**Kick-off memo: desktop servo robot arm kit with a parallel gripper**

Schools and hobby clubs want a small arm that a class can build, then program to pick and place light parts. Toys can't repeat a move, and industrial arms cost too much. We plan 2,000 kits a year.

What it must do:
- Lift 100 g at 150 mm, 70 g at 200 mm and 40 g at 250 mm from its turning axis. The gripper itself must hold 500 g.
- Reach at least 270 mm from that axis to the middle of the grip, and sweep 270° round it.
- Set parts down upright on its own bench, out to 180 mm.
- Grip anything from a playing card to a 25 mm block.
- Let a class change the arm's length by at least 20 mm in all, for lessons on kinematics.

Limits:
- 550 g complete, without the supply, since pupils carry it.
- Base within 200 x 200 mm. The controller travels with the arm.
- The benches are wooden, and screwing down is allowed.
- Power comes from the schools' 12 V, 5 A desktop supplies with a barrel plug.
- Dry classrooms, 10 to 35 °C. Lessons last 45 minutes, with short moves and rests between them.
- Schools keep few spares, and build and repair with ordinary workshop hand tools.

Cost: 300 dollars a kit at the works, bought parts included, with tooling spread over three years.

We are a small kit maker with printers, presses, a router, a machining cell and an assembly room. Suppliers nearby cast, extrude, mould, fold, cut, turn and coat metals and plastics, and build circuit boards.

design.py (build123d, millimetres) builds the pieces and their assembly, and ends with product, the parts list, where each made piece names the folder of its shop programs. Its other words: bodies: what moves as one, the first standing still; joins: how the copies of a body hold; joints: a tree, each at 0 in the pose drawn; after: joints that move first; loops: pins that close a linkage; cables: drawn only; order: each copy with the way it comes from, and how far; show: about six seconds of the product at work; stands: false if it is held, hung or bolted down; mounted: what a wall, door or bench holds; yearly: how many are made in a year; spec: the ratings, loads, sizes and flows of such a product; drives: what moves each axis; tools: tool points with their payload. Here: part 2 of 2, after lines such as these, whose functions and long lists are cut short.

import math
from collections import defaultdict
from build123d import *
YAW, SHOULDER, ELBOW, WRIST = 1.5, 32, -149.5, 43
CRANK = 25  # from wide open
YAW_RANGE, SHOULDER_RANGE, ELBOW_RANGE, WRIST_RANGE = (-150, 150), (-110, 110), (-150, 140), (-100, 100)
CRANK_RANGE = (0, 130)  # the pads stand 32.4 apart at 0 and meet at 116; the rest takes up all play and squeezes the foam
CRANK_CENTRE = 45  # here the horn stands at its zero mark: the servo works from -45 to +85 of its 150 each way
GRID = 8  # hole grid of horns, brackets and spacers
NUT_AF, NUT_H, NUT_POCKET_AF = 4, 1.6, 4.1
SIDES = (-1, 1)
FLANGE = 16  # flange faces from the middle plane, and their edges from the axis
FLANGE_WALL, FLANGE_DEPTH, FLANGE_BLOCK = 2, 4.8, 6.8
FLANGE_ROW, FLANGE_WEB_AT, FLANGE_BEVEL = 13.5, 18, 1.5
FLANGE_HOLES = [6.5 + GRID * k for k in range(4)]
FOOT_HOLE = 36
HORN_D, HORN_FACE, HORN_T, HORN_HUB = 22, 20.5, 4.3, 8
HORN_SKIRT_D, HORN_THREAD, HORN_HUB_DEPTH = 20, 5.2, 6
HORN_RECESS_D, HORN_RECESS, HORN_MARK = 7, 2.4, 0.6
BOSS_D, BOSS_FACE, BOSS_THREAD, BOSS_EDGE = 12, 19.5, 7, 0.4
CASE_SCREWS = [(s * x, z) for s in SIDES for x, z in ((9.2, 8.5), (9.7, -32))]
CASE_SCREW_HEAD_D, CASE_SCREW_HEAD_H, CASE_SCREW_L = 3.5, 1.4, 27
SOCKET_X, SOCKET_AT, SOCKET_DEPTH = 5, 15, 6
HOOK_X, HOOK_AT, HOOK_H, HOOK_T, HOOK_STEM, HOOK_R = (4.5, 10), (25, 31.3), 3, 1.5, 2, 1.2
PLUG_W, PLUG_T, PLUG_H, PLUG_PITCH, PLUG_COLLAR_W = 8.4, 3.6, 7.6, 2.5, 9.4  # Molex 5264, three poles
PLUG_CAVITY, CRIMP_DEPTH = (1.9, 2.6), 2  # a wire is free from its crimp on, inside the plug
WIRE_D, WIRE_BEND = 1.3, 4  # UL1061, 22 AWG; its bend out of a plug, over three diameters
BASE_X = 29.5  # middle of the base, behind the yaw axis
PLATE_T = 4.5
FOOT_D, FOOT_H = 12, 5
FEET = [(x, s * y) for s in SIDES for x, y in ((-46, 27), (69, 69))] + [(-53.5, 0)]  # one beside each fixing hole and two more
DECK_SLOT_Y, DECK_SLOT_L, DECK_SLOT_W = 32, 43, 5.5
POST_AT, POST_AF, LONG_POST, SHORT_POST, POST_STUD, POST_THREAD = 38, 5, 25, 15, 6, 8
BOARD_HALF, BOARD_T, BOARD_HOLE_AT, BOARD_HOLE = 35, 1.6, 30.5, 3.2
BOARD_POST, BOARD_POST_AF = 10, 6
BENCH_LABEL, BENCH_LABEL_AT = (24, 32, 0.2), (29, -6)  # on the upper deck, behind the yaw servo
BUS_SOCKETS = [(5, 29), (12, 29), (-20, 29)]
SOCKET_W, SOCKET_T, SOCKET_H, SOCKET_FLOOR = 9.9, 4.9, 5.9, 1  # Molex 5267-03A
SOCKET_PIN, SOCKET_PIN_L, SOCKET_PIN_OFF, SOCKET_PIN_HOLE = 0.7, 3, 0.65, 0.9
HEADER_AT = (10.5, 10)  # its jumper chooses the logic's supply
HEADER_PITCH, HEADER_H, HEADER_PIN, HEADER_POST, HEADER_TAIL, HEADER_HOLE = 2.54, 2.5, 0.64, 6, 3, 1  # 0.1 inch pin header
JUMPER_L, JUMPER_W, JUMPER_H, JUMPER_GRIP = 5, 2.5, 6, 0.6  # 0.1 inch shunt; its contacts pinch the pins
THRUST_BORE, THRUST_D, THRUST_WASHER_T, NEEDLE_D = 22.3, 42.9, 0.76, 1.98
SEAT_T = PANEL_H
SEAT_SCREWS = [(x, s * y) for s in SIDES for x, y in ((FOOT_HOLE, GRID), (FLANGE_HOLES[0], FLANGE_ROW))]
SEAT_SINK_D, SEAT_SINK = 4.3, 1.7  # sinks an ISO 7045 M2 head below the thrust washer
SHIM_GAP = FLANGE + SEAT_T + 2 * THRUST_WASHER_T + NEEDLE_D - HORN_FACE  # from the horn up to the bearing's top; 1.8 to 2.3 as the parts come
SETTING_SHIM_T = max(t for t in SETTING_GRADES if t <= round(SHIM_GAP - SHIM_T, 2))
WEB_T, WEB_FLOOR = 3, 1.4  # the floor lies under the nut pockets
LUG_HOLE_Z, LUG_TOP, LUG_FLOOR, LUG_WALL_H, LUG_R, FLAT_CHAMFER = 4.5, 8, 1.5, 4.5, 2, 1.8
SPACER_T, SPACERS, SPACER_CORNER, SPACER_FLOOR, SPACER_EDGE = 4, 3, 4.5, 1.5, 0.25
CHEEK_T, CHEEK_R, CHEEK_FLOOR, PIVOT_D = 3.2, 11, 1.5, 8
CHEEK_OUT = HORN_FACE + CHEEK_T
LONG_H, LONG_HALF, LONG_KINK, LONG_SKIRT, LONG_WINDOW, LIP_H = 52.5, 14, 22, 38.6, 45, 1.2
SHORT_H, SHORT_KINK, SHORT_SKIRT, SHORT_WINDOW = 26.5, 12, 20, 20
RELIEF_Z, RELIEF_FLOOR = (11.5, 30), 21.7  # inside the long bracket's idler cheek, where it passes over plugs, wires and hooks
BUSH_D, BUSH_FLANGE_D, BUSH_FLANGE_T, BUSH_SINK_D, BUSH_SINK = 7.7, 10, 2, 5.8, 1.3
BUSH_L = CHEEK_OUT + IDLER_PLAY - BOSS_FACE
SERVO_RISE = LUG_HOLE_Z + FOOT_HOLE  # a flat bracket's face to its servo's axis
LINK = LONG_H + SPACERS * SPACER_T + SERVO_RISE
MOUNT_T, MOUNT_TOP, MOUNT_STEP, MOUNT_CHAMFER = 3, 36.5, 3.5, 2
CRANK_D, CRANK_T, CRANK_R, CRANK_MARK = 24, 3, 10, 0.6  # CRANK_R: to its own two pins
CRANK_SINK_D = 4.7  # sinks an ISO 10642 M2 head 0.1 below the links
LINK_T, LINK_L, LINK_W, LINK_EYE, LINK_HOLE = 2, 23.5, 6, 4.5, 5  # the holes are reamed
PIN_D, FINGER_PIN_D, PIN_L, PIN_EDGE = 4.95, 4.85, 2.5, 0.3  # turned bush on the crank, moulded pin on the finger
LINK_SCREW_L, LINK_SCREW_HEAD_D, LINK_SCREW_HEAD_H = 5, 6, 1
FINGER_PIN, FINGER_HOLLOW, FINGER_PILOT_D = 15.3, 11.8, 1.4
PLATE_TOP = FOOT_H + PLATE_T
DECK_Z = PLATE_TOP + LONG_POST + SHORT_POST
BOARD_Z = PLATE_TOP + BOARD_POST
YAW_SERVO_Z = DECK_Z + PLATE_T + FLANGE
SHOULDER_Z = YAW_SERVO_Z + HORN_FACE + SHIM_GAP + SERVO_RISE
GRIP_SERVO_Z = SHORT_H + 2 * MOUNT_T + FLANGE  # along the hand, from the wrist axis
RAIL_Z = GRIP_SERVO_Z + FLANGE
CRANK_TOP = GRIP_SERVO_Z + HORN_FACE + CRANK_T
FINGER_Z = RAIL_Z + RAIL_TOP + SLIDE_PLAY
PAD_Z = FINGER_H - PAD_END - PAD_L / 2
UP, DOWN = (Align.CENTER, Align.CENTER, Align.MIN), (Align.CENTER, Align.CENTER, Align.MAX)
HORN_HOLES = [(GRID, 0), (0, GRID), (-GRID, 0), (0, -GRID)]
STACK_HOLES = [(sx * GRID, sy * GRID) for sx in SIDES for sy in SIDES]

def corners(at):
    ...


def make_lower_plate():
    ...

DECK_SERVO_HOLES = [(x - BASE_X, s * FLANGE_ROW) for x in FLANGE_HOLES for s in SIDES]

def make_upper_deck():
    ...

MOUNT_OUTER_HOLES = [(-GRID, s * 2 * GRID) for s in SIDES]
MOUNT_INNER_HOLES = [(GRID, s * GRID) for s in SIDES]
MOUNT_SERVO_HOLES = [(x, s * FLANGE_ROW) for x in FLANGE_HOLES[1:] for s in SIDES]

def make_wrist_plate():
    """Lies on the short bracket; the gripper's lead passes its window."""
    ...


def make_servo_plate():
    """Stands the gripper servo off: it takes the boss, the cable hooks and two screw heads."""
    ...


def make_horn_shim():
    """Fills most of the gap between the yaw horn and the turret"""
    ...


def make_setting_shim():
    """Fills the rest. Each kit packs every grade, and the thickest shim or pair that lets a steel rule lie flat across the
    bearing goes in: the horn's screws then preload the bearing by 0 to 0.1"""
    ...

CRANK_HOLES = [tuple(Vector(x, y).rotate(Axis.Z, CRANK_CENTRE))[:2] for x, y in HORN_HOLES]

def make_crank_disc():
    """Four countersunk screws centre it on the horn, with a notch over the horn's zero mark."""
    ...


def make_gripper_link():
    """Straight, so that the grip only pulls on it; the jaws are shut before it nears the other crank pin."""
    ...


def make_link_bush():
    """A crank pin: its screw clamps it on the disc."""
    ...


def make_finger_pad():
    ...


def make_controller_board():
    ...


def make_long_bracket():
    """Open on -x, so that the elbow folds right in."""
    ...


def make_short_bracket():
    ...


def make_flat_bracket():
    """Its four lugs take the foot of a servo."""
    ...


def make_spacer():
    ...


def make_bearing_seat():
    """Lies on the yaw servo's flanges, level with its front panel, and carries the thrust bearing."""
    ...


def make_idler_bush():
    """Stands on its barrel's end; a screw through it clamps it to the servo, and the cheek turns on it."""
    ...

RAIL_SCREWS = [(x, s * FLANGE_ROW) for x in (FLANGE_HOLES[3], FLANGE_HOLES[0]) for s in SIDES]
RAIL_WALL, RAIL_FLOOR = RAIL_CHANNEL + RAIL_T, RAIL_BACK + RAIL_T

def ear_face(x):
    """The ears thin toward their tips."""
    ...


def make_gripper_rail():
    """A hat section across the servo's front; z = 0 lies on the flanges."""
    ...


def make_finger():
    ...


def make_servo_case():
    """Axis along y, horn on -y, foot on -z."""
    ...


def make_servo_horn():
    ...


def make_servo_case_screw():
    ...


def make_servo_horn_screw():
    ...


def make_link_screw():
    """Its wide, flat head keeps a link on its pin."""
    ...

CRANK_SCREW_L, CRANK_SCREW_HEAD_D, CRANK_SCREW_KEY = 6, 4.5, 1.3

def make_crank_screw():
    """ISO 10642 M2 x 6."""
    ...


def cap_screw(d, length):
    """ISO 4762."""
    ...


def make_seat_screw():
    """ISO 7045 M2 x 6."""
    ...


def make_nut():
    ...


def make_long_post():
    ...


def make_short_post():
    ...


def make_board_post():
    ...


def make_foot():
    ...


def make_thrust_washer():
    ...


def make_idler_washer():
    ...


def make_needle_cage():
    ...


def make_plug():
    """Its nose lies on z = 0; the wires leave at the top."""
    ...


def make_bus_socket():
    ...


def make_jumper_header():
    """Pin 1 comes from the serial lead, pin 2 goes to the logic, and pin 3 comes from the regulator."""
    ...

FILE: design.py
def make_jumper():
    with BuildPart() as jumper:
        with BuildSketch():
            Rectangle(JUMPER_L, JUMPER_W)
            with GridLocations(HEADER_PITCH, 0, 2, 1):
                Rectangle(HEADER_PIN, JUMPER_GRIP, mode=Mode.SUBTRACT)
        extrude(amount=JUMPER_H)
    return jumper.part


def make_bench_label():
    """It says that all three bench screws go in before the supply is plugged in."""
    with BuildPart() as label:
        Box(*BENCH_LABEL, align=UP)
    return label.part


# ================================================================ where the copies go, and in what order
X, Y, Z = Vector(1, 0, 0), Vector(0, 1, 0), Vector(0, 0, 1)
WORLD = Location()
BASE = Pos(BASE_X, 0, 0)
TURRET = Rot(0, 0, YAW) * Pos(0, 0, SHOULDER_Z)
UPPER_ARM = TURRET * Rot(0, SHOULDER, 0)
ELBOW_SERVO = UPPER_ARM * Pos(0, 0, LINK)
FOREARM = ELBOW_SERVO * Rot(0, ELBOW, 0)
WRIST_SERVO = FOREARM * Pos(0, 0, LINK)
HAND = WRIST_SERVO * Rot(0, WRIST, 0)
ON_ITS_BACK = Location(Plane((0, 0, 0), x_dir=Y, z_dir=-X))  # a servo with its horn on +z and its foot on +x
YAW_SERVO = Pos(0, 0, YAW_SERVO_Z) * ON_ITS_BACK
GRIP_SERVO = HAND * Pos(0, 0, GRIP_SERVO_Z) * ON_ITS_BACK


def finger_pin(crank):
    """From the tool axis to a link's outer pin."""
    a = math.radians(crank)
    return CRANK_R * math.cos(a) + math.sqrt(LINK_L ** 2 - (CRANK_R * math.sin(a)) ** 2)


PLACES, BODIES, JOINS = defaultdict(list), defaultdict(list), []


def point(frame, x=0.0, y=0.0, z=0.0):
    return [round(v, 3) for v in (frame * Pos(x, y, z)).position]


def way(frame, direction):
    return [round(v, 6) for v in (frame * Pos(direction)).position - frame.position]


def at(frame, origin, up=Z, along=None):
    """A place in frame whose z points along up."""
    return frame * Location(Plane(origin, x_dir=along or (Y if abs(up.X) > 0.5 else X), z_dir=up))


def copies(piece, body, *places):
    first = len(PLACES[piece]) + 1
    names = [f"{piece}-{first + k}" for k in range(len(places))]
    PLACES[piece] += places
    BODIES[body] += names
    return names


def put(names, frame=WORLD, source=Z, travel=30):
    return {"put": names, "from": way(frame, source), "travel": travel}


def screws(piece, body, frame, origins, up, travel=25):
    return put(copies(piece, body, *[at(frame, p, up) for p in origins]), frame, up, travel)


def servo(name, frame, body, output, turned, nuts):
    """A servo with its nuts slid into their slots. nuts: (face, x, z) of each; face -1 is the horn's."""
    unit = copies("Servo case", body, frame) + copies("Servo horn", output, frame * Rot(0, turned, 0))
    unit += copies("Servo case screw", body, *[at(frame, (x, CASE_SCREW_HEAD_H - FLANGE, z), -Y) for x, z in CASE_SCREWS])
    unit += copies("Servo horn screw", output, at(frame, (0, HORN_RECESS - HORN_FACE, 0), -Y))
    rows = defaultdict(list)
    for face, x, z in nuts:
        mouth = -Z if z == -FOOT_HOLE else X * math.copysign(1, x)
        rows[tuple(mouth)] += copies("Nut", body, at(frame, (x, face * (FLANGE - FLANGE_WALL), z), Y * -face, mouth))
    return {"group": name, "steps": [{"put": unit}, *[put(names, frame, Vector(mouth), 8) for mouth, names in rows.items()]]}


def plugs(frame, body, case, sides=SIDES):
    names = copies("Plug", body, *[at(frame, (s * SOCKET_X, FLANGE - SOCKET_DEPTH, -SOCKET_AT), Y, -X) for s in sides])
    JOINS.extend([name, f"Servo case-{case}", "press"] for name in names)  # a plug holds by its contacts and a detent
    return put(names, frame, Y, 15)


def servo_in_bracket(name, frame, body, output, turned):
    """A servo goes foot first between a flat bracket's lugs."""
    group = servo(name, frame, body, output, turned, [(face, s * GRID, -FOOT_HOLE) for face in SIDES for s in SIDES])
    return [group, put(["@" + name], frame, Z, 30), plugs(frame, body, len(PLACES["Servo case"])),
            *[screws("Screw M2x6", body, frame, [(s * GRID, face * (FLANGE + LUG_FLOOR), -FOOT_HOLE) for s in SIDES], Y * face) for face in SIDES]]


def idler(frame, carrier):
    """The bush goes through a U bracket's cheek, and the washer is pushed onto its end: both then stay on the bracket."""
    bush, washer = (copies(piece, carrier, at(frame, (0, BOSS_FACE, 0), Y)) for piece in ("Idler bush", "Idler washer"))
    JOINS.append([washer[0], bush[0], "press"])
    return [put(bush, frame, Y, 15), {"put": washer, "path": [way(frame, -10 * Y), way(frame, -30 * Z)]}]


def pivot(name, frame, body, carrier):
    """A U bracket slides over its servo: four screws into the horn, and one through the bush on the idler side."""
    return [put(["@" + name], frame, Z, 40),
            screws("Screw M2x6", body, frame, [(x, -HORN_FACE - CHEEK_FLOOR, z) for x, z in HORN_HOLES], -Y),
            screws("Screw M3x10", carrier, frame, [(0, BOSS_FACE + BUSH_L + BUSH_FLANGE_T - BUSH_SINK, 0)], Y)]


def link(name, frame, carrier):
    """Long bracket, spacers and flat bracket on four long screws."""
    flat = LONG_H + SPACERS * SPACER_T
    return {"group": name, "steps": [
        {"put": copies("Long bracket", name, frame)},
        *[put(copies("Spacer", name, frame * Pos(0, 0, LONG_H + k * SPACER_T)), frame) for k in range(SPACERS)],
        put(copies("Flat bracket", name, frame * Pos(0, 0, flat)), frame),
        put(copies("Nut", name, *[frame * Pos(x, y, flat + WEB_FLOOR) for x, y in STACK_HOLES]), frame),
        screws("Screw M2x20", name, frame, [(x, y, LONG_H - WEB_T) for x, y in STACK_HOLES], -Z, 70),
        *idler(frame, carrier)]}


def base():
    def posts(at_, z):
        return [(x, y, z) for x, y in corners(at_)]

    plate = copies("Lower plate", "base", BASE * Pos(0, 0, FOOT_H))
    feet = copies("Foot", "base", *[BASE * Pos(x, y, FOOT_H) for x, y in FEET])
    deck = copies("Upper deck", "base", BASE * Pos(0, 0, DECK_Z))
    label = copies("Bench label", "base", BASE * Pos(*BENCH_LABEL_AT, DECK_Z + PLATE_T))
    board = copies("Controller board", "base", BASE * Pos(0, 0, BOARD_Z))
    sockets = copies("Bus socket", "base", *[at(BASE, (x + SOCKET_PIN_OFF, y, BOARD_Z + BOARD_T), Z, Y) for x, y in BUS_SOCKETS])
    bus_plugs = copies("Plug", "base", *[socket * Pos(0, 0, SOCKET_FLOOR) for socket in PLACES["Bus socket"][:2]])
    header = copies("Jumper header", "base", BASE * Pos(*HEADER_AT, BOARD_Z + BOARD_T))
    jumper = copies("Jumper", "base", PLACES["Jumper header"][0] * Pos(HEADER_PITCH / 2, 0, HEADER_H))  # on pins 2 and 3
    JOINS.extend([foot, plate[0], "glue"] for foot in feet)  # self-adhesive
    JOINS.append([label[0], deck[0], "glue"])  # self-adhesive
    JOINS.extend([socket, board[0], "solder"] for socket in sockets + header)
    JOINS.append([jumper[0], header[0], "press"])  # it holds by its spring contacts
    JOINS.extend([plug, socket, "press"] for plug, socket in zip(bus_plugs, sockets))  # a plug holds by its contacts and a detent
    nuts = [(1, s * FLANGE_ROW, -z) for s in SIDES for z in FLANGE_HOLES] + [(-1, y, -x) for x, y in SEAT_SCREWS]
    return [
        {"group": "stand", "steps": [
            {"put": plate}, put(feet, source=-Z),
            put(copies("Board post", "base", *[BASE * Pos(p) for p in posts(BOARD_HOLE_AT, PLATE_TOP)])),
            screws("Screw M3x8", "base", BASE, posts(BOARD_HOLE_AT, FOOT_H), -Z),
            put(copies("Long post", "base", *[BASE * Pos(p) for p in posts(POST_AT, PLATE_TOP)])),
            screws("Screw M3x10", "base", BASE, posts(POST_AT, FOOT_H), -Z),
            put(copies("Short post", "base", *[BASE * Pos(p) for p in posts(POST_AT, PLATE_TOP + LONG_POST)]))]},
        {"put": ["@stand"]},
        {"group": "controller", "steps": [{"put": board}, put(sockets), put(header), put(jumper)]},
        put(["@controller"], travel=50),
        screws("Screw M3x6", "base", BASE, posts(BOARD_HOLE_AT, BOARD_Z + BOARD_T), Z, 40),
        put(bus_plugs),
        servo("yaw servo", YAW_SERVO, "base", "turret", -YAW, nuts),
        {"group": "deck", "steps": [
            {"put": deck}, put(label),
            put(["@yaw servo"]),
            screws("Screw M2x10", "base", BASE, [(x, y, DECK_Z) for x, y in DECK_SERVO_HOLES], -Z),
            plugs(YAW_SERVO, "base", 1, (-1,))]},
        put(["@deck"]),
        screws("Screw M3x10", "base", BASE, posts(POST_AT, DECK_Z + PLATE_T), Z)]


def yaw_joint():
    seat = YAW_SERVO_Z + FLANGE
    stack = seat + SEAT_T
    return [
        put(copies("Bearing seat", "base", Pos(0, 0, seat))),
        screws("Seat screw", "base", WORLD, [(x, y, stack - SEAT_SINK) for x, y in SEAT_SCREWS], Z),
        put(copies("Horn shim", "turret", TURRET * Pos(0, 0, -SERVO_RISE - SHIM_GAP))),
        put(copies("Thrust washer", "base", Pos(0, 0, stack))),
        put(copies("Needle cage", "base", Pos(0, 0, stack + THRUST_WASHER_T))),  # it goes round at half the turret's speed
        put(copies("Thrust washer", "turret", Pos(0, 0, stack + THRUST_WASHER_T + NEEDLE_D))),
        put(copies("Setting shim", "turret", TURRET * Pos(0, 0, -SERVO_RISE - SETTING_SHIM_T))),
        put(copies("Flat bracket", "turret", TURRET * Pos(0, 0, -SERVO_RISE))),
        screws("Screw M2x8", "turret", TURRET, [(x, y, WEB_FLOOR - SERVO_RISE) for x, y in HORN_HOLES], Z)]


JAWS = {"right": HAND, "left": HAND * Rot(0, 0, 180)}
CRANK_DISC = HAND * Pos(0, 0, CRANK_TOP - CRANK_T) * Rot(0, 0, -CRANK)
CRANK_PIN = (CRANK_R * math.sin(math.radians(CRANK)), CRANK_R * math.cos(math.radians(CRANK)))
LINK_LEAN = math.degrees(math.asin(CRANK_PIN[0] / LINK_L))
OUTER_PIN = finger_pin(CRANK)


def jaw(side, frame):
    """A finger with its pad and link slides on from the rail's end; then the link is pinned to the crank."""
    body, seat = side + " finger", frame * Pos(0, OUTER_PIN - FINGER_PIN, FINGER_Z)
    finger = copies("Finger", body, seat)
    pad = copies("Finger pad", body, at(seat, (0, 0, PAD_Z), -Y))
    JOINS.append([pad[0], finger[0], "glue"])  # self-adhesive
    rod = frame * Pos(*CRANK_PIN, CRANK_TOP + (PIN_L - LINK_T) / 2) * Rot(0, 0, LINK_LEAN)
    return [
        {"group": body, "steps": [
            {"put": finger}, put(pad, frame, -Y),
            put(copies("Gripper link", side + " link", rod), frame, -Z),
            screws("Link screw", body, seat, [(0, FINGER_PIN, -PIN_L)], -Z)]},
        put(["@" + body], frame, Y, 45),
        put(copies("Link bush", "crank", frame * Pos(*CRANK_PIN, CRANK_TOP)), frame, Z, 45),
        screws("Link screw", "crank", frame, [(*CRANK_PIN, CRANK_TOP + PIN_L)], Z, 50)]


def gripper():
    nuts = [(1, y, -x) for x, y in MOUNT_SERVO_HOLES] + [(-1, y, -x) for x, y in RAIL_SCREWS]
    jaws = [step for side, frame in JAWS.items() for step in jaw(side, frame)]
    return [
        servo("gripper servo", GRIP_SERVO, "hand", "crank", CRANK - CRANK_CENTRE, nuts),
        *[step for step in jaws if "group" in step],
        {"group": "hand", "steps": [
            {"put": copies("Short bracket", "hand", HAND)},
            put(copies("Nut", "hand", *[HAND * Pos(x, y, SHORT_H - WEB_FLOOR - NUT_H) for x, y in MOUNT_OUTER_HOLES + MOUNT_INNER_HOLES]), HAND, -Z, 40),
            put(copies("Wrist plate", "hand", HAND * Pos(0, 0, SHORT_H)), HAND),
            screws("Screw M2x8", "hand", HAND, [(x, y, SHORT_H + MOUNT_T) for x, y in MOUNT_INNER_HOLES], Z),
            put(copies("Servo plate", "hand", HAND * Pos(0, 0, SHORT_H + MOUNT_T)), HAND),
            screws("Screw M2x10", "hand", HAND, [(x, y, SHORT_H + 2 * MOUNT_T) for x, y in MOUNT_OUTER_HOLES], Z),
            put(["@gripper servo"], HAND),
            screws("Screw M2x10", "hand", HAND, [(x, y, SHORT_H) for x, y in MOUNT_SERVO_HOLES], -Z),
            plugs(GRIP_SERVO, "hand", 5, (1,)),
            put(copies("Gripper rail", "hand", HAND * Pos(0, 0, RAIL_Z)), HAND),
            screws("Screw M2x6", "hand", HAND, [(x, y, RAIL_Z + ear_face(x - 1)) for x, y in RAIL_SCREWS[:2]], Z),
            screws("Screw M2x8", "hand", HAND, [(x, y, RAIL_Z + RAIL_FLOOR) for x, y in RAIL_SCREWS[2:]], Z),
            put(copies("Crank disc", "crank", CRANK_DISC), HAND),
            screws("Crank screw", "crank", CRANK_DISC, [(x, y, CRANK_T - (CRANK_SINK_D - CRANK_SCREW_HEAD_D) / 2) for x, y in CRANK_HOLES], Z),
            *[step for step in jaws if "group" not in step],
            *idler(HAND, "forearm")]}]


ORDER = [*base(), *yaw_joint(),
         *servo_in_bracket("shoulder servo", TURRET, "turret", "upper arm", SHOULDER),
         link("upper arm", UPPER_ARM, "turret"), *pivot("upper arm", UPPER_ARM, "upper arm", "turret"),
         *servo_in_bracket("elbow servo", ELBOW_SERVO, "upper arm", "forearm", ELBOW),
         link("forearm", FOREARM, "upper arm"), *pivot("forearm", FOREARM, "forearm", "upper arm"),
         *servo_in_bracket("wrist servo", WRIST_SERVO, "forearm", "hand", WRIST),
         *gripper(), *pivot("hand", HAND, "hand", "forearm")]


# ================================================================ bus leads
CRIMP = FLANGE - SOCKET_DEPTH + PLUG_H - CRIMP_DEPTH
CLOSE, SPREAD = WIRE_D + 0.1, 2.2  # from wire to wire: where a lead is laid, and where it hangs free
IN_CHANNEL = RELIEF_FLOOR - WIRE_D / 2 - 0.1


def station(body, frame, place, flat, pitch=CLOSE, heading=None):
    """A point of a lead on one body. flat: the way in which its three wires lie side by side."""
    return body, Vector(point(frame, *place)), Vector(way(frame, flat)), pitch, heading and Vector(way(frame, heading))


def run(body, frame, *stations, pitch=CLOSE):
    """Stations as x, y, z, flat, and a heading where it matters."""
    return [station(body, frame, (x, y, z), flat, pitch, *heading) for x, y, z, flat, *heading in stations]


def back(stations):
    return [(*rest, heading and -heading) for *rest, heading in stations[::-1]]


def plugged(body, frame, side, lean=0):
    """Out of a servo's plug, data pin first. The wires bend toward the servo's foot by lean, away from the cheek that swings by."""
    a = math.radians(lean)
    bend = (side * SOCKET_X, CRIMP + WIRE_BEND * math.sin(a), -SOCKET_AT - WIRE_BEND * (1 - math.cos(a)))
    return ([station(body, frame, (side * SOCKET_X, CRIMP, -SOCKET_AT), -X, PLUG_PITCH, Y)]
            + [station(body, frame, bend, X, PLUG_PITCH, Y * math.cos(a) - Z * math.sin(a))] * bool(lean))


def from_board(k):
    return [station("base", PLACES["Plug"][k], (0, 0, PLUG_H - CRIMP_DEPTH), X, PLUG_PITCH, Z)]


def under_hook(side):
    """The elbow's cheek passes right over its plugs: both leads lie flat beneath it, held down by the servo's hooks."""
    return plugged("upper arm", ELBOW_SERVO, side, 90) + run("upper arm", ELBOW_SERVO, (side * 4.2, FLANGE + HOOK_T / 2, -25.5, X, -Z - X * 0.35 * side))


def into_link(body, frame):
    """Down the joint's axis, so that the lead's length is the same at every angle; then round the idler cheek's edge, through its relief and
    channel, and out of the window."""
    return (run(body, frame, (0, 44, 0, Z, -Y), (9, 34.5, 4.5, Z - X * 0.5, X - Y * 0.5 + Z * 0.6), pitch=SPREAD),
            run(body, frame, (19.5, 26.5, 14.5, X * 0.5 + Z, Z * 0.7 - Y), (14, IN_CHANNEL, 20, X + Z, Z * 0.4 - X), (5, IN_CHANNEL, 23.5, X + Z, Z * 0.4 - X),
                (0, IN_CHANNEL, 31, X, Z), (0, IN_CHANNEL, LONG_WINDOW, X, Z), (0, CHEEK_OUT + 1, LONG_H + 6, X)))


def lead(start, loop, end):
    """Data, 12 V and ground, side by side. Where the plugs face opposite ways, the lead has half a twist along its loop, so that pin 1 meets pin 1."""
    stations, headings, flats = start + loop + end, [], []
    for k, (_, middle, flat, _, heading) in enumerate(stations):
        heading = (heading or (stations[k + 1][1] - middle).normalized() + (middle - stations[k - 1][1]).normalized()).normalized()
        flat = (flat - heading * flat.dot(heading)).normalized()
        headings.append(heading)
        flats.append(-flat if flats and flat.dot(flats[-1]) < 0 else flat)
    twist = 180 if flats[-1].dot(stations[-1][2]) < 0 else 0
    wires = ([], [], [])
    for k, (body, middle, _, pitch, _) in enumerate(stations):
        share = min(max((k + 1 - len(start)) / (len(loop) + 1), 0), 1)
        flat = flats[k].rotate(Axis((0, 0, 0), headings[k]), twist * share)
        for wire, side in zip(wires, (-1, 0, 1)):
            wire.append([body, [round(v, 2) for v in middle + flat * side * pitch], [round(v, 3) for v in headings[k]]])
    return [{"d": WIRE_D, "finish": "black rubber", "through": wire} for wire in wires]  # PVC


SHOULDER_LOOP, UPPER_ARM_RUN = into_link("upper arm", UPPER_ARM)
ELBOW_LOOP, FOREARM_RUN = into_link("forearm", FOREARM)
LEADS = [
    # Board to yaw servo, 140 long: the deck can be lifted off and laid beside the board with both plugs in.
    lead(from_board(1),
         run("base", WORLD, (41, 23, 35, X + Y), (39, 8, 35, X), (38, -14, 35, X), (24, -32, 35, X - Y), (3, -27, 36, X + Y), (4, -10, 38, X)),
         run("base", WORLD, (15, -5, 46, Y, Z)) + back(plugged("base", YAW_SERVO, -1))),
    # Board to shoulder. The loop under the deck pays out through the slot as the turret turns.
    lead(from_board(0),
         run("base", WORLD, (33, 24, 38, X + Y), (28, 8, 43, X), (34, -11, 44, X + Y), (50, -18, 44, Y), (64, -8, 44, X), (58, 8, 44, X + Y), (45, 20, 43, X)),
         run("base", WORLD, (44, 30, 45.5, X), (44, DECK_SLOT_Y, 56, X, Z), (33, 35, 83, X), pitch=SPREAD)
         + run("turret", TURRET, (8, 32, -31, X), (5.3, 24.5, -22.5, X), pitch=SPREAD) + back(plugged("turret", TURRET, 1, 65))),
    # Shoulder to elbow.
    lead(plugged("turret", TURRET, -1, 55),
         run("turret", TURRET, (-5, 29, -24, X), (-4, 45, -22, X), (-2, 53, -8, X + Z), pitch=SPREAD) + SHOULDER_LOOP,
         UPPER_ARM_RUN + run("upper arm", ELBOW_SERVO, (-0.5, 20.5, -36.5, X, Z - Y * 0.6), (-2.1, 17.1, -30.5, X, Z - X * 0.3 - Y * 0.2)) + back(under_hook(-1))),
    # Elbow to wrist. It rises between the hooks, in the wedge that the cheek never reaches.
    lead(under_hook(1) + run("upper arm", ELBOW_SERVO, (2.4, 17, -30, X, Y * 0.15 - Z - X * 0.2), (2.4, 21.5, -34, X, Y)),
         run("upper arm", ELBOW_SERVO, (3, 42, -33, X), (2, 57, -13, X), pitch=SPREAD) + ELBOW_LOOP,
         FOREARM_RUN + run("forearm", WRIST_SERVO, (4, 26, -32, X), pitch=SPREAD) + back(plugged("forearm", WRIST_SERVO, 1, 55))),
    # Wrist to gripper.
    lead(plugged("forearm", WRIST_SERVO, -1, 55) + run("forearm", WRIST_SERVO, (-5.5, 25, -21.5, X, Y), pitch=SPREAD),
         run("forearm", WRIST_SERVO, (-4, 37, -19, X), (-1.5, 44, -7, X), pitch=SPREAD) + run("hand", HAND, (0, 37.5, 0, X, -Y), (0, 32, 7, X), (0, 30.5, 16, X), pitch=SPREAD),
         run("hand", HAND, (0, 23, 21.8, X, -Y), (2, 12, 19, X + Y), (9, 5.5, 17, Y), (16.5, 5, 23, Y, Z)) + back(plugged("hand", GRIP_SERVO, 1))),
]


def placed(piece, shape):
    return [place * shape for place in PLACES[piece]]


if __name__ == "__main__":
    assembly = Compound(children=[
        *placed("Lower plate", make_lower_plate()),  # Lower plate
        *placed("Upper deck", make_upper_deck()),  # Upper deck
        *placed("Foot", make_foot()),  # Foot
        *placed("Long post", make_long_post()),  # Long post
        *placed("Short post", make_short_post()),  # Short post
        *placed("Board post", make_board_post()),  # Board post
        *placed("Controller board", make_controller_board()),  # Controller board
        *placed("Bus socket", make_bus_socket()),  # Bus socket
        *placed("Jumper header", make_jumper_header()),  # Jumper header
        *placed("Jumper", make_jumper()),  # Jumper
        *placed("Bench label", make_bench_label()),  # Bench label
        *placed("Plug", make_plug()),  # Plug
        *placed("Servo case", make_servo_case()),  # Servo case
        *placed("Servo horn", make_servo_horn()),  # Servo horn
        *placed("Servo case screw", make_servo_case_screw()),  # Servo case screw
        *placed("Servo horn screw", make_servo_horn_screw()),  # Servo horn screw
        *placed("Bearing seat", make_bearing_seat()),  # Bearing seat
        *placed("Thrust washer", make_thrust_washer()),  # Thrust washer
        *placed("Needle cage", make_needle_cage()),  # Needle cage
        *placed("Horn shim", make_horn_shim()),  # Horn shim
        *placed("Setting shim", make_setting_shim()),  # Setting shim
        *placed("Flat bracket", make_flat_bracket()),  # Flat bracket
        *placed("Long bracket", make_long_bracket()),  # Long bracket
        *placed("Short bracket", make_short_bracket()),  # Short bracket
        *placed("Spacer", make_spacer()),  # Spacer
        *placed("Idler bush", make_idler_bush()),  # Idler bush
        *placed("Idler washer", make_idler_washer()),  # Idler washer
        *placed("Wrist plate", make_wrist_plate()),  # Wrist plate
        *placed("Servo plate", make_servo_plate()),  # Servo plate
        *placed("Gripper rail", make_gripper_rail()),  # Gripper rail
        *placed("Crank disc", make_crank_disc()),  # Crank disc
        *placed("Gripper link", make_gripper_link()),  # Gripper link
        *placed("Link bush", make_link_bush()),  # Link bush
        *placed("Finger", make_finger()),  # Finger
        *placed("Finger pad", make_finger_pad()),  # Finger pad
        *placed("Screw M2x6", cap_screw(2, 6)),  # Screw M2x6
        *placed("Screw M2x8", cap_screw(2, 8)),  # Screw M2x8
        *placed("Screw M2x10", cap_screw(2, 10)),  # Screw M2x10
        *placed("Screw M2x20", cap_screw(2, 20)),  # Screw M2x20
        *placed("Screw M3x6", cap_screw(3, 6)),  # Screw M3x6
        *placed("Screw M3x8", cap_screw(3, 8)),  # Screw M3x8
        *placed("Screw M3x10", cap_screw(3, 10)),  # Screw M3x10
        *placed("Seat screw", make_seat_screw()),  # Seat screw
        *placed("Link screw", make_link_screw()),  # Link screw
        *placed("Crank screw", make_crank_screw()),  # Crank screw
        *placed("Nut", make_nut()),  # Nut
    ])


# ================================================================ the product
SERVO = "AX-12A smart servo 12 V 1.5 N m, 254:1 spur gears, potentiometer encoder"
BEARING = "needle roller thrust bearing NTA-1427 with TRA-1427 washers, 7/8 x 1-11/16 inch"
BLACK = "#232326 plastic"
AXES = ("yaw", "shoulder", "elbow", "wrist", "gripper")


def made(piece, material, finish=BLACK):
    return {piece: {"folder": piece.lower().replace(" ", "_"), "material": material, "finish": finish}}


def thread(d, start, end, male=False):
    return {"male": male, "d": d, "pitch": {2: 0.4, 3: 0.5}[d], "from": list(start), "to": list(end)}


def hinge(name, on, moves, frame, axis, limits=None, drawn=0, origin=(0, 0, 0)):
    joint = {"name": name, "type": "hinge", "on": on, "moves": moves, "at": point(frame, *origin), "axis": way(frame, axis)}
    return {**joint, "range": [round(a - drawn, 2) for a in limits]} if limits else joint

PICK, PLACE = 50, -50  # yaw
ABOVE, BENCH = (-15, -95, -65), (-45, -96, -39)  # shoulder, elbow, wrist
OPEN, SHUT = 5, 112  # crank


def move(seconds, yaw, arm, crank):
    angles = zip(AXES, (yaw, *arm, crank), (YAW, SHOULDER, ELBOW, WRIST, CRANK))
    return {"move": {axis: angle - drawn for axis, angle, drawn in angles}, "seconds": seconds}


product = {
    "name": "Desktop servo robot arm with parallel gripper",
    "yearly": 2000,
    "pieces": {
        **made("Lower plate", "ABS"), **made("Upper deck", "ABS"),  # the sheet is pebbled on top
        **made("Wrist plate", "ABS"), **made("Servo plate", "ABS"),
        **made("Bearing seat", "PC"), **made("Flat bracket", "PC"), **made("Long bracket", "PC"), **made("Short bracket", "PC"), **made("Spacer", "PC"),
        **made("Gripper rail", "PC"), **made("Finger", "ABS"), **made("Finger pad", "foam", "#2e2c2a rubber"),
        **made("Horn shim", "acetal (POM)"), **made("Setting shim", "stainless steel 304", "stainless steel"), **made("Idler bush", "acetal (POM)"),
        **made("Crank disc", "aluminium 6061-T6", "black anodised aluminium"), **made("Gripper link", "acetal (POM)"), **made("Link bush", "brass C360", "brass"),
        **made("Controller board", "FR4", "#17457f plastic"),
        "Servo case": {"bought": SERVO, "material": "pa6, glass-filled", "finish": "#1d1e20 plastic", "grams": 49,
                       "threads": [thread(3, (0, BOSS_FACE, 0), (0, BOSS_FACE - BOSS_THREAD, 0))]},
        "Servo horn": {"bought": SERVO, "material": "pa6, glass-filled, with steel nuts", "finish": "#1d1e20 plastic", "grams": 2.6,
                       "threads": [thread(2, (x, -HORN_FACE, z), (x, HORN_THREAD - HORN_FACE, z)) for x, z in HORN_HOLES]},
        "Servo case screw": {"bought": SERVO, "material": "steel", "finish": "zinc steel", "grams": 0.6},
        "Servo horn screw": {"bought": SERVO, "material": "steel", "finish": "zinc steel", "grams": 0.6},
        "Thrust washer": {"bought": BEARING, "material": "bearing steel 100Cr6", "finish": "ground steel", "grams": 6.3},
        "Needle cage": {"bought": BEARING, "material": "bearing steel 100Cr6 needles in a pressed steel cage", "finish": "bright steel", "grams": 8},
        "Idler washer": {"bought": "plastic washer 7.5 x 12 x 0.8, acetal", "material": "acetal (POM)", "finish": BLACK, "grams": 0.07},
        "Long post": {"bought": "hexagon standoff M3 x 25, female-female, 5 across flats, aluminium", "material": "aluminium", "finish": "black paint", "grams": 1.2,
                      "threads": [thread(3, (0, 0, 0), (0, 0, POST_THREAD)), thread(3, (0, 0, LONG_POST), (0, 0, LONG_POST - POST_THREAD))]},
        "Short post": {"bought": "male-female hexagon standoff M3 x 15 + 6, 5 across flats, aluminium", "material": "aluminium", "finish": "black paint", "grams": 0.85,
                       "threads": [thread(3, (0, 0, 0), (0, 0, -POST_STUD), True), thread(3, (0, 0, SHORT_POST), (0, 0, SHORT_POST - POST_THREAD))]},
        "Board post": {"bought": "hexagon standoff M3 x 10, female-female, 6 across flats, aluminium", "material": "aluminium", "finish": "black paint", "grams": 0.7,
                       "threads": [thread(3, (0, 0, 0), (0, 0, BOARD_POST))]},
        "Foot": {"bought": f"FOOT {FOOT_D}x{FOOT_H}"},
        "Plug": {"bought": "bus lead plug, Molex 5264, 3 poles, 2.5 mm pitch, 3 A", "material": "nylon", "finish": "#f1ece0 plastic", "grams": 0.3},
        "Bus socket": {"bought": "board socket, Molex 5267-03A, 3 poles, 2.5 mm pitch, 3 A", "material": "nylon, tinned brass pins", "finish": "#f1ece0 plastic", "grams": 0.3},
        "Jumper header": {"bought": "pin header, 1 x 3, 2.54 mm pitch, 3 A", "material": "nylon, gold-plated brass pins", "finish": BLACK, "grams": 0.15},
        "Jumper": {"bought": "jumper shunt, 2 poles, 2.54 mm pitch, 3 A", "material": "nylon, gold-plated bronze contact", "finish": BLACK, "grams": 0.1},
        "Bench label": {"bought": "printed self-adhesive label 24 x 32, PVC", "material": "PVC", "finish": "#f2c400 plastic", "grams": 0.2},
        # Screws are ordered with a dry nylon locking patch, since liquid lockers crack PC and ABS
        **{f"Screw {size}": {"bought": f"ISO4762 {size}", "finish": "blackened steel"} for size in ("M2x6", "M2x8", "M2x10", "M2x20", "M3x6", "M3x8", "M3x10")},
        "Seat screw": {"bought": "ISO7045 M2x6", "finish": "zinc steel"},
        "Link screw": {"bought": "wafer-head screw M2 x 5, head 6 x 1, cross recess", "material": "steel", "finish": "blackened steel", "grams": 0.3,
                       "threads": [thread(2, (0, 0, 0), (0, 0, -LINK_SCREW_L), True)]},
        "Crank screw": {"bought": f"ISO10642 M2x{CRANK_SCREW_L}", "finish": "blackened steel"},
        "Nut": {"bought": "ISO4032 M2", "finish": "zinc steel"},
    },
    "bodies": dict(BODIES),
    "joins": JOINS,
    "joints": [
        hinge("yaw", "base", "turret", WORLD, Z, YAW_RANGE, YAW, (0, 0, YAW_SERVO_Z + HORN_FACE)),
        # No axis has a stop: the controller keeps the ranges, and keeps the hand off the base.
        hinge("shoulder", "turret", "upper arm", UPPER_ARM, Y, SHOULDER_RANGE, SHOULDER) | {"after": {"elbow": -ELBOW}},
        hinge("elbow", "upper arm", "forearm", FOREARM, Y, ELBOW_RANGE, ELBOW) | {"after": {"shoulder": -SHOULDER, "wrist": -WRIST}},
        hinge("wrist", "forearm", "hand", HAND, Y, WRIST_RANGE, WRIST) | {"after": {"elbow": -ELBOW}},
        hinge("gripper", "hand", "crank", HAND, -Z, CRANK_RANGE, CRANK, (0, 0, CRANK_TOP)),
        *[hinge(side + " link", "crank", side + " link", frame, Z, origin=(*CRANK_PIN, CRANK_TOP + PIN_L / 2)) for side, frame in JAWS.items()],
        *[{"name": side + " finger", "type": "slide", "on": "hand", "moves": side + " finger", "at": point(frame, 0, OUTER_PIN, FINGER_Z), "axis": way(frame, Y),
           "range": [round(finger_pin(a) - OUTER_PIN, 2) for a in CRANK_RANGE[::-1]]} for side, frame in JAWS.items()],
    ],
    "loops": [{"between": [side + " link", side + " finger"], "at": point(frame, 0, OUTER_PIN, CRANK_TOP + PIN_L / 2), "axis": way(frame, Z)} for side, frame in JAWS.items()],
    # The gripper servo's torque limit is set to 0.3 N m: 15 N in each link at mid-stroke, and 29 N at the shut end of the range, which is
    # 50 degrees short of dead centre. A full stall there gives 145 N: 18 MPa in a link's eye, and 17 MPa at the root of a finger's pin.
    "drives": [{"joint": joint, "by": [f"Servo case-{k}", f"Servo horn-{k}"], "rated": 0.3, "peak": 1.5, "speed": 354, "brake": False}
               for k, joint in enumerate(AXES, 1)],
    "tools": [{"on": "Gripper rail-1", "at": point(HAND, 0, 0, FINGER_Z + PAD_Z), "payload_kg": 0.1}],
    # Rails: 12 V, 5 A from an outside supply, through the stop button's lead into the barrel jack at the back of the board. The screw terminal
    # beside it stays empty, since wires there would bypass the button. A MOSFET blocks a reversed supply. Regulators give 5 V for the logic and 3.3 V for the radio socket, ahead of the fuses.
    # The jumper on J5 passes the regulator's 5 V to the logic; moved over, it takes the serial lead's 5 V instead.
    # Each bus socket has a resettable fuse of its own, which holds 2 A, passes the peaks of a start, and is sure to trip at 3.5 A.
    # Each servo has its own bridge and potentiometer, and draws 1 A for each N m, 1.5 A at stall. The leads carry ground, 12 V and data:
    # one from J3 to the yaw servo; four in a chain from J2 to shoulder, elbow, wrist and gripper, which draw 1.4 A with a rated payload.
    # Two of them at stall are the plugs' 3 A, and three trip the fuse. No brakes. A latching stop button in the lead between supply and jack cuts the drives.
    "cables": [wire for wires in LEADS for wire in wires],
    # Folded, it stands on its feet. Reaching out it would tip, so its owner screws it to the bench through the plate's three holes.
    "stands": False, "mounted": ["Lower plate-1"],
    "order": ORDER,  # each plug comes on its lead, which is threaded through the windows as the links go on
    "show": [move(1.2, PICK, ABOVE, OPEN), move(0.6, PICK, BENCH, OPEN), move(0.6, PICK, BENCH, SHUT), move(0.6, PICK, ABOVE, SHUT),
             move(1, PLACE, ABOVE, SHUT), move(0.6, PLACE, BENCH, SHUT), move(0.5, PLACE, BENCH, OPEN), move(1.2, YAW, (SHOULDER, ELBOW, WRIST), CRANK)],
    "spec": {"grams": 550, "volts": 12,
             "work": [{"drive": "gripper", "by": "motor", "out": "right finger", "travel": 16, "newtons": 5, "rated": 300}]},  # the jaws hold 500 g
}
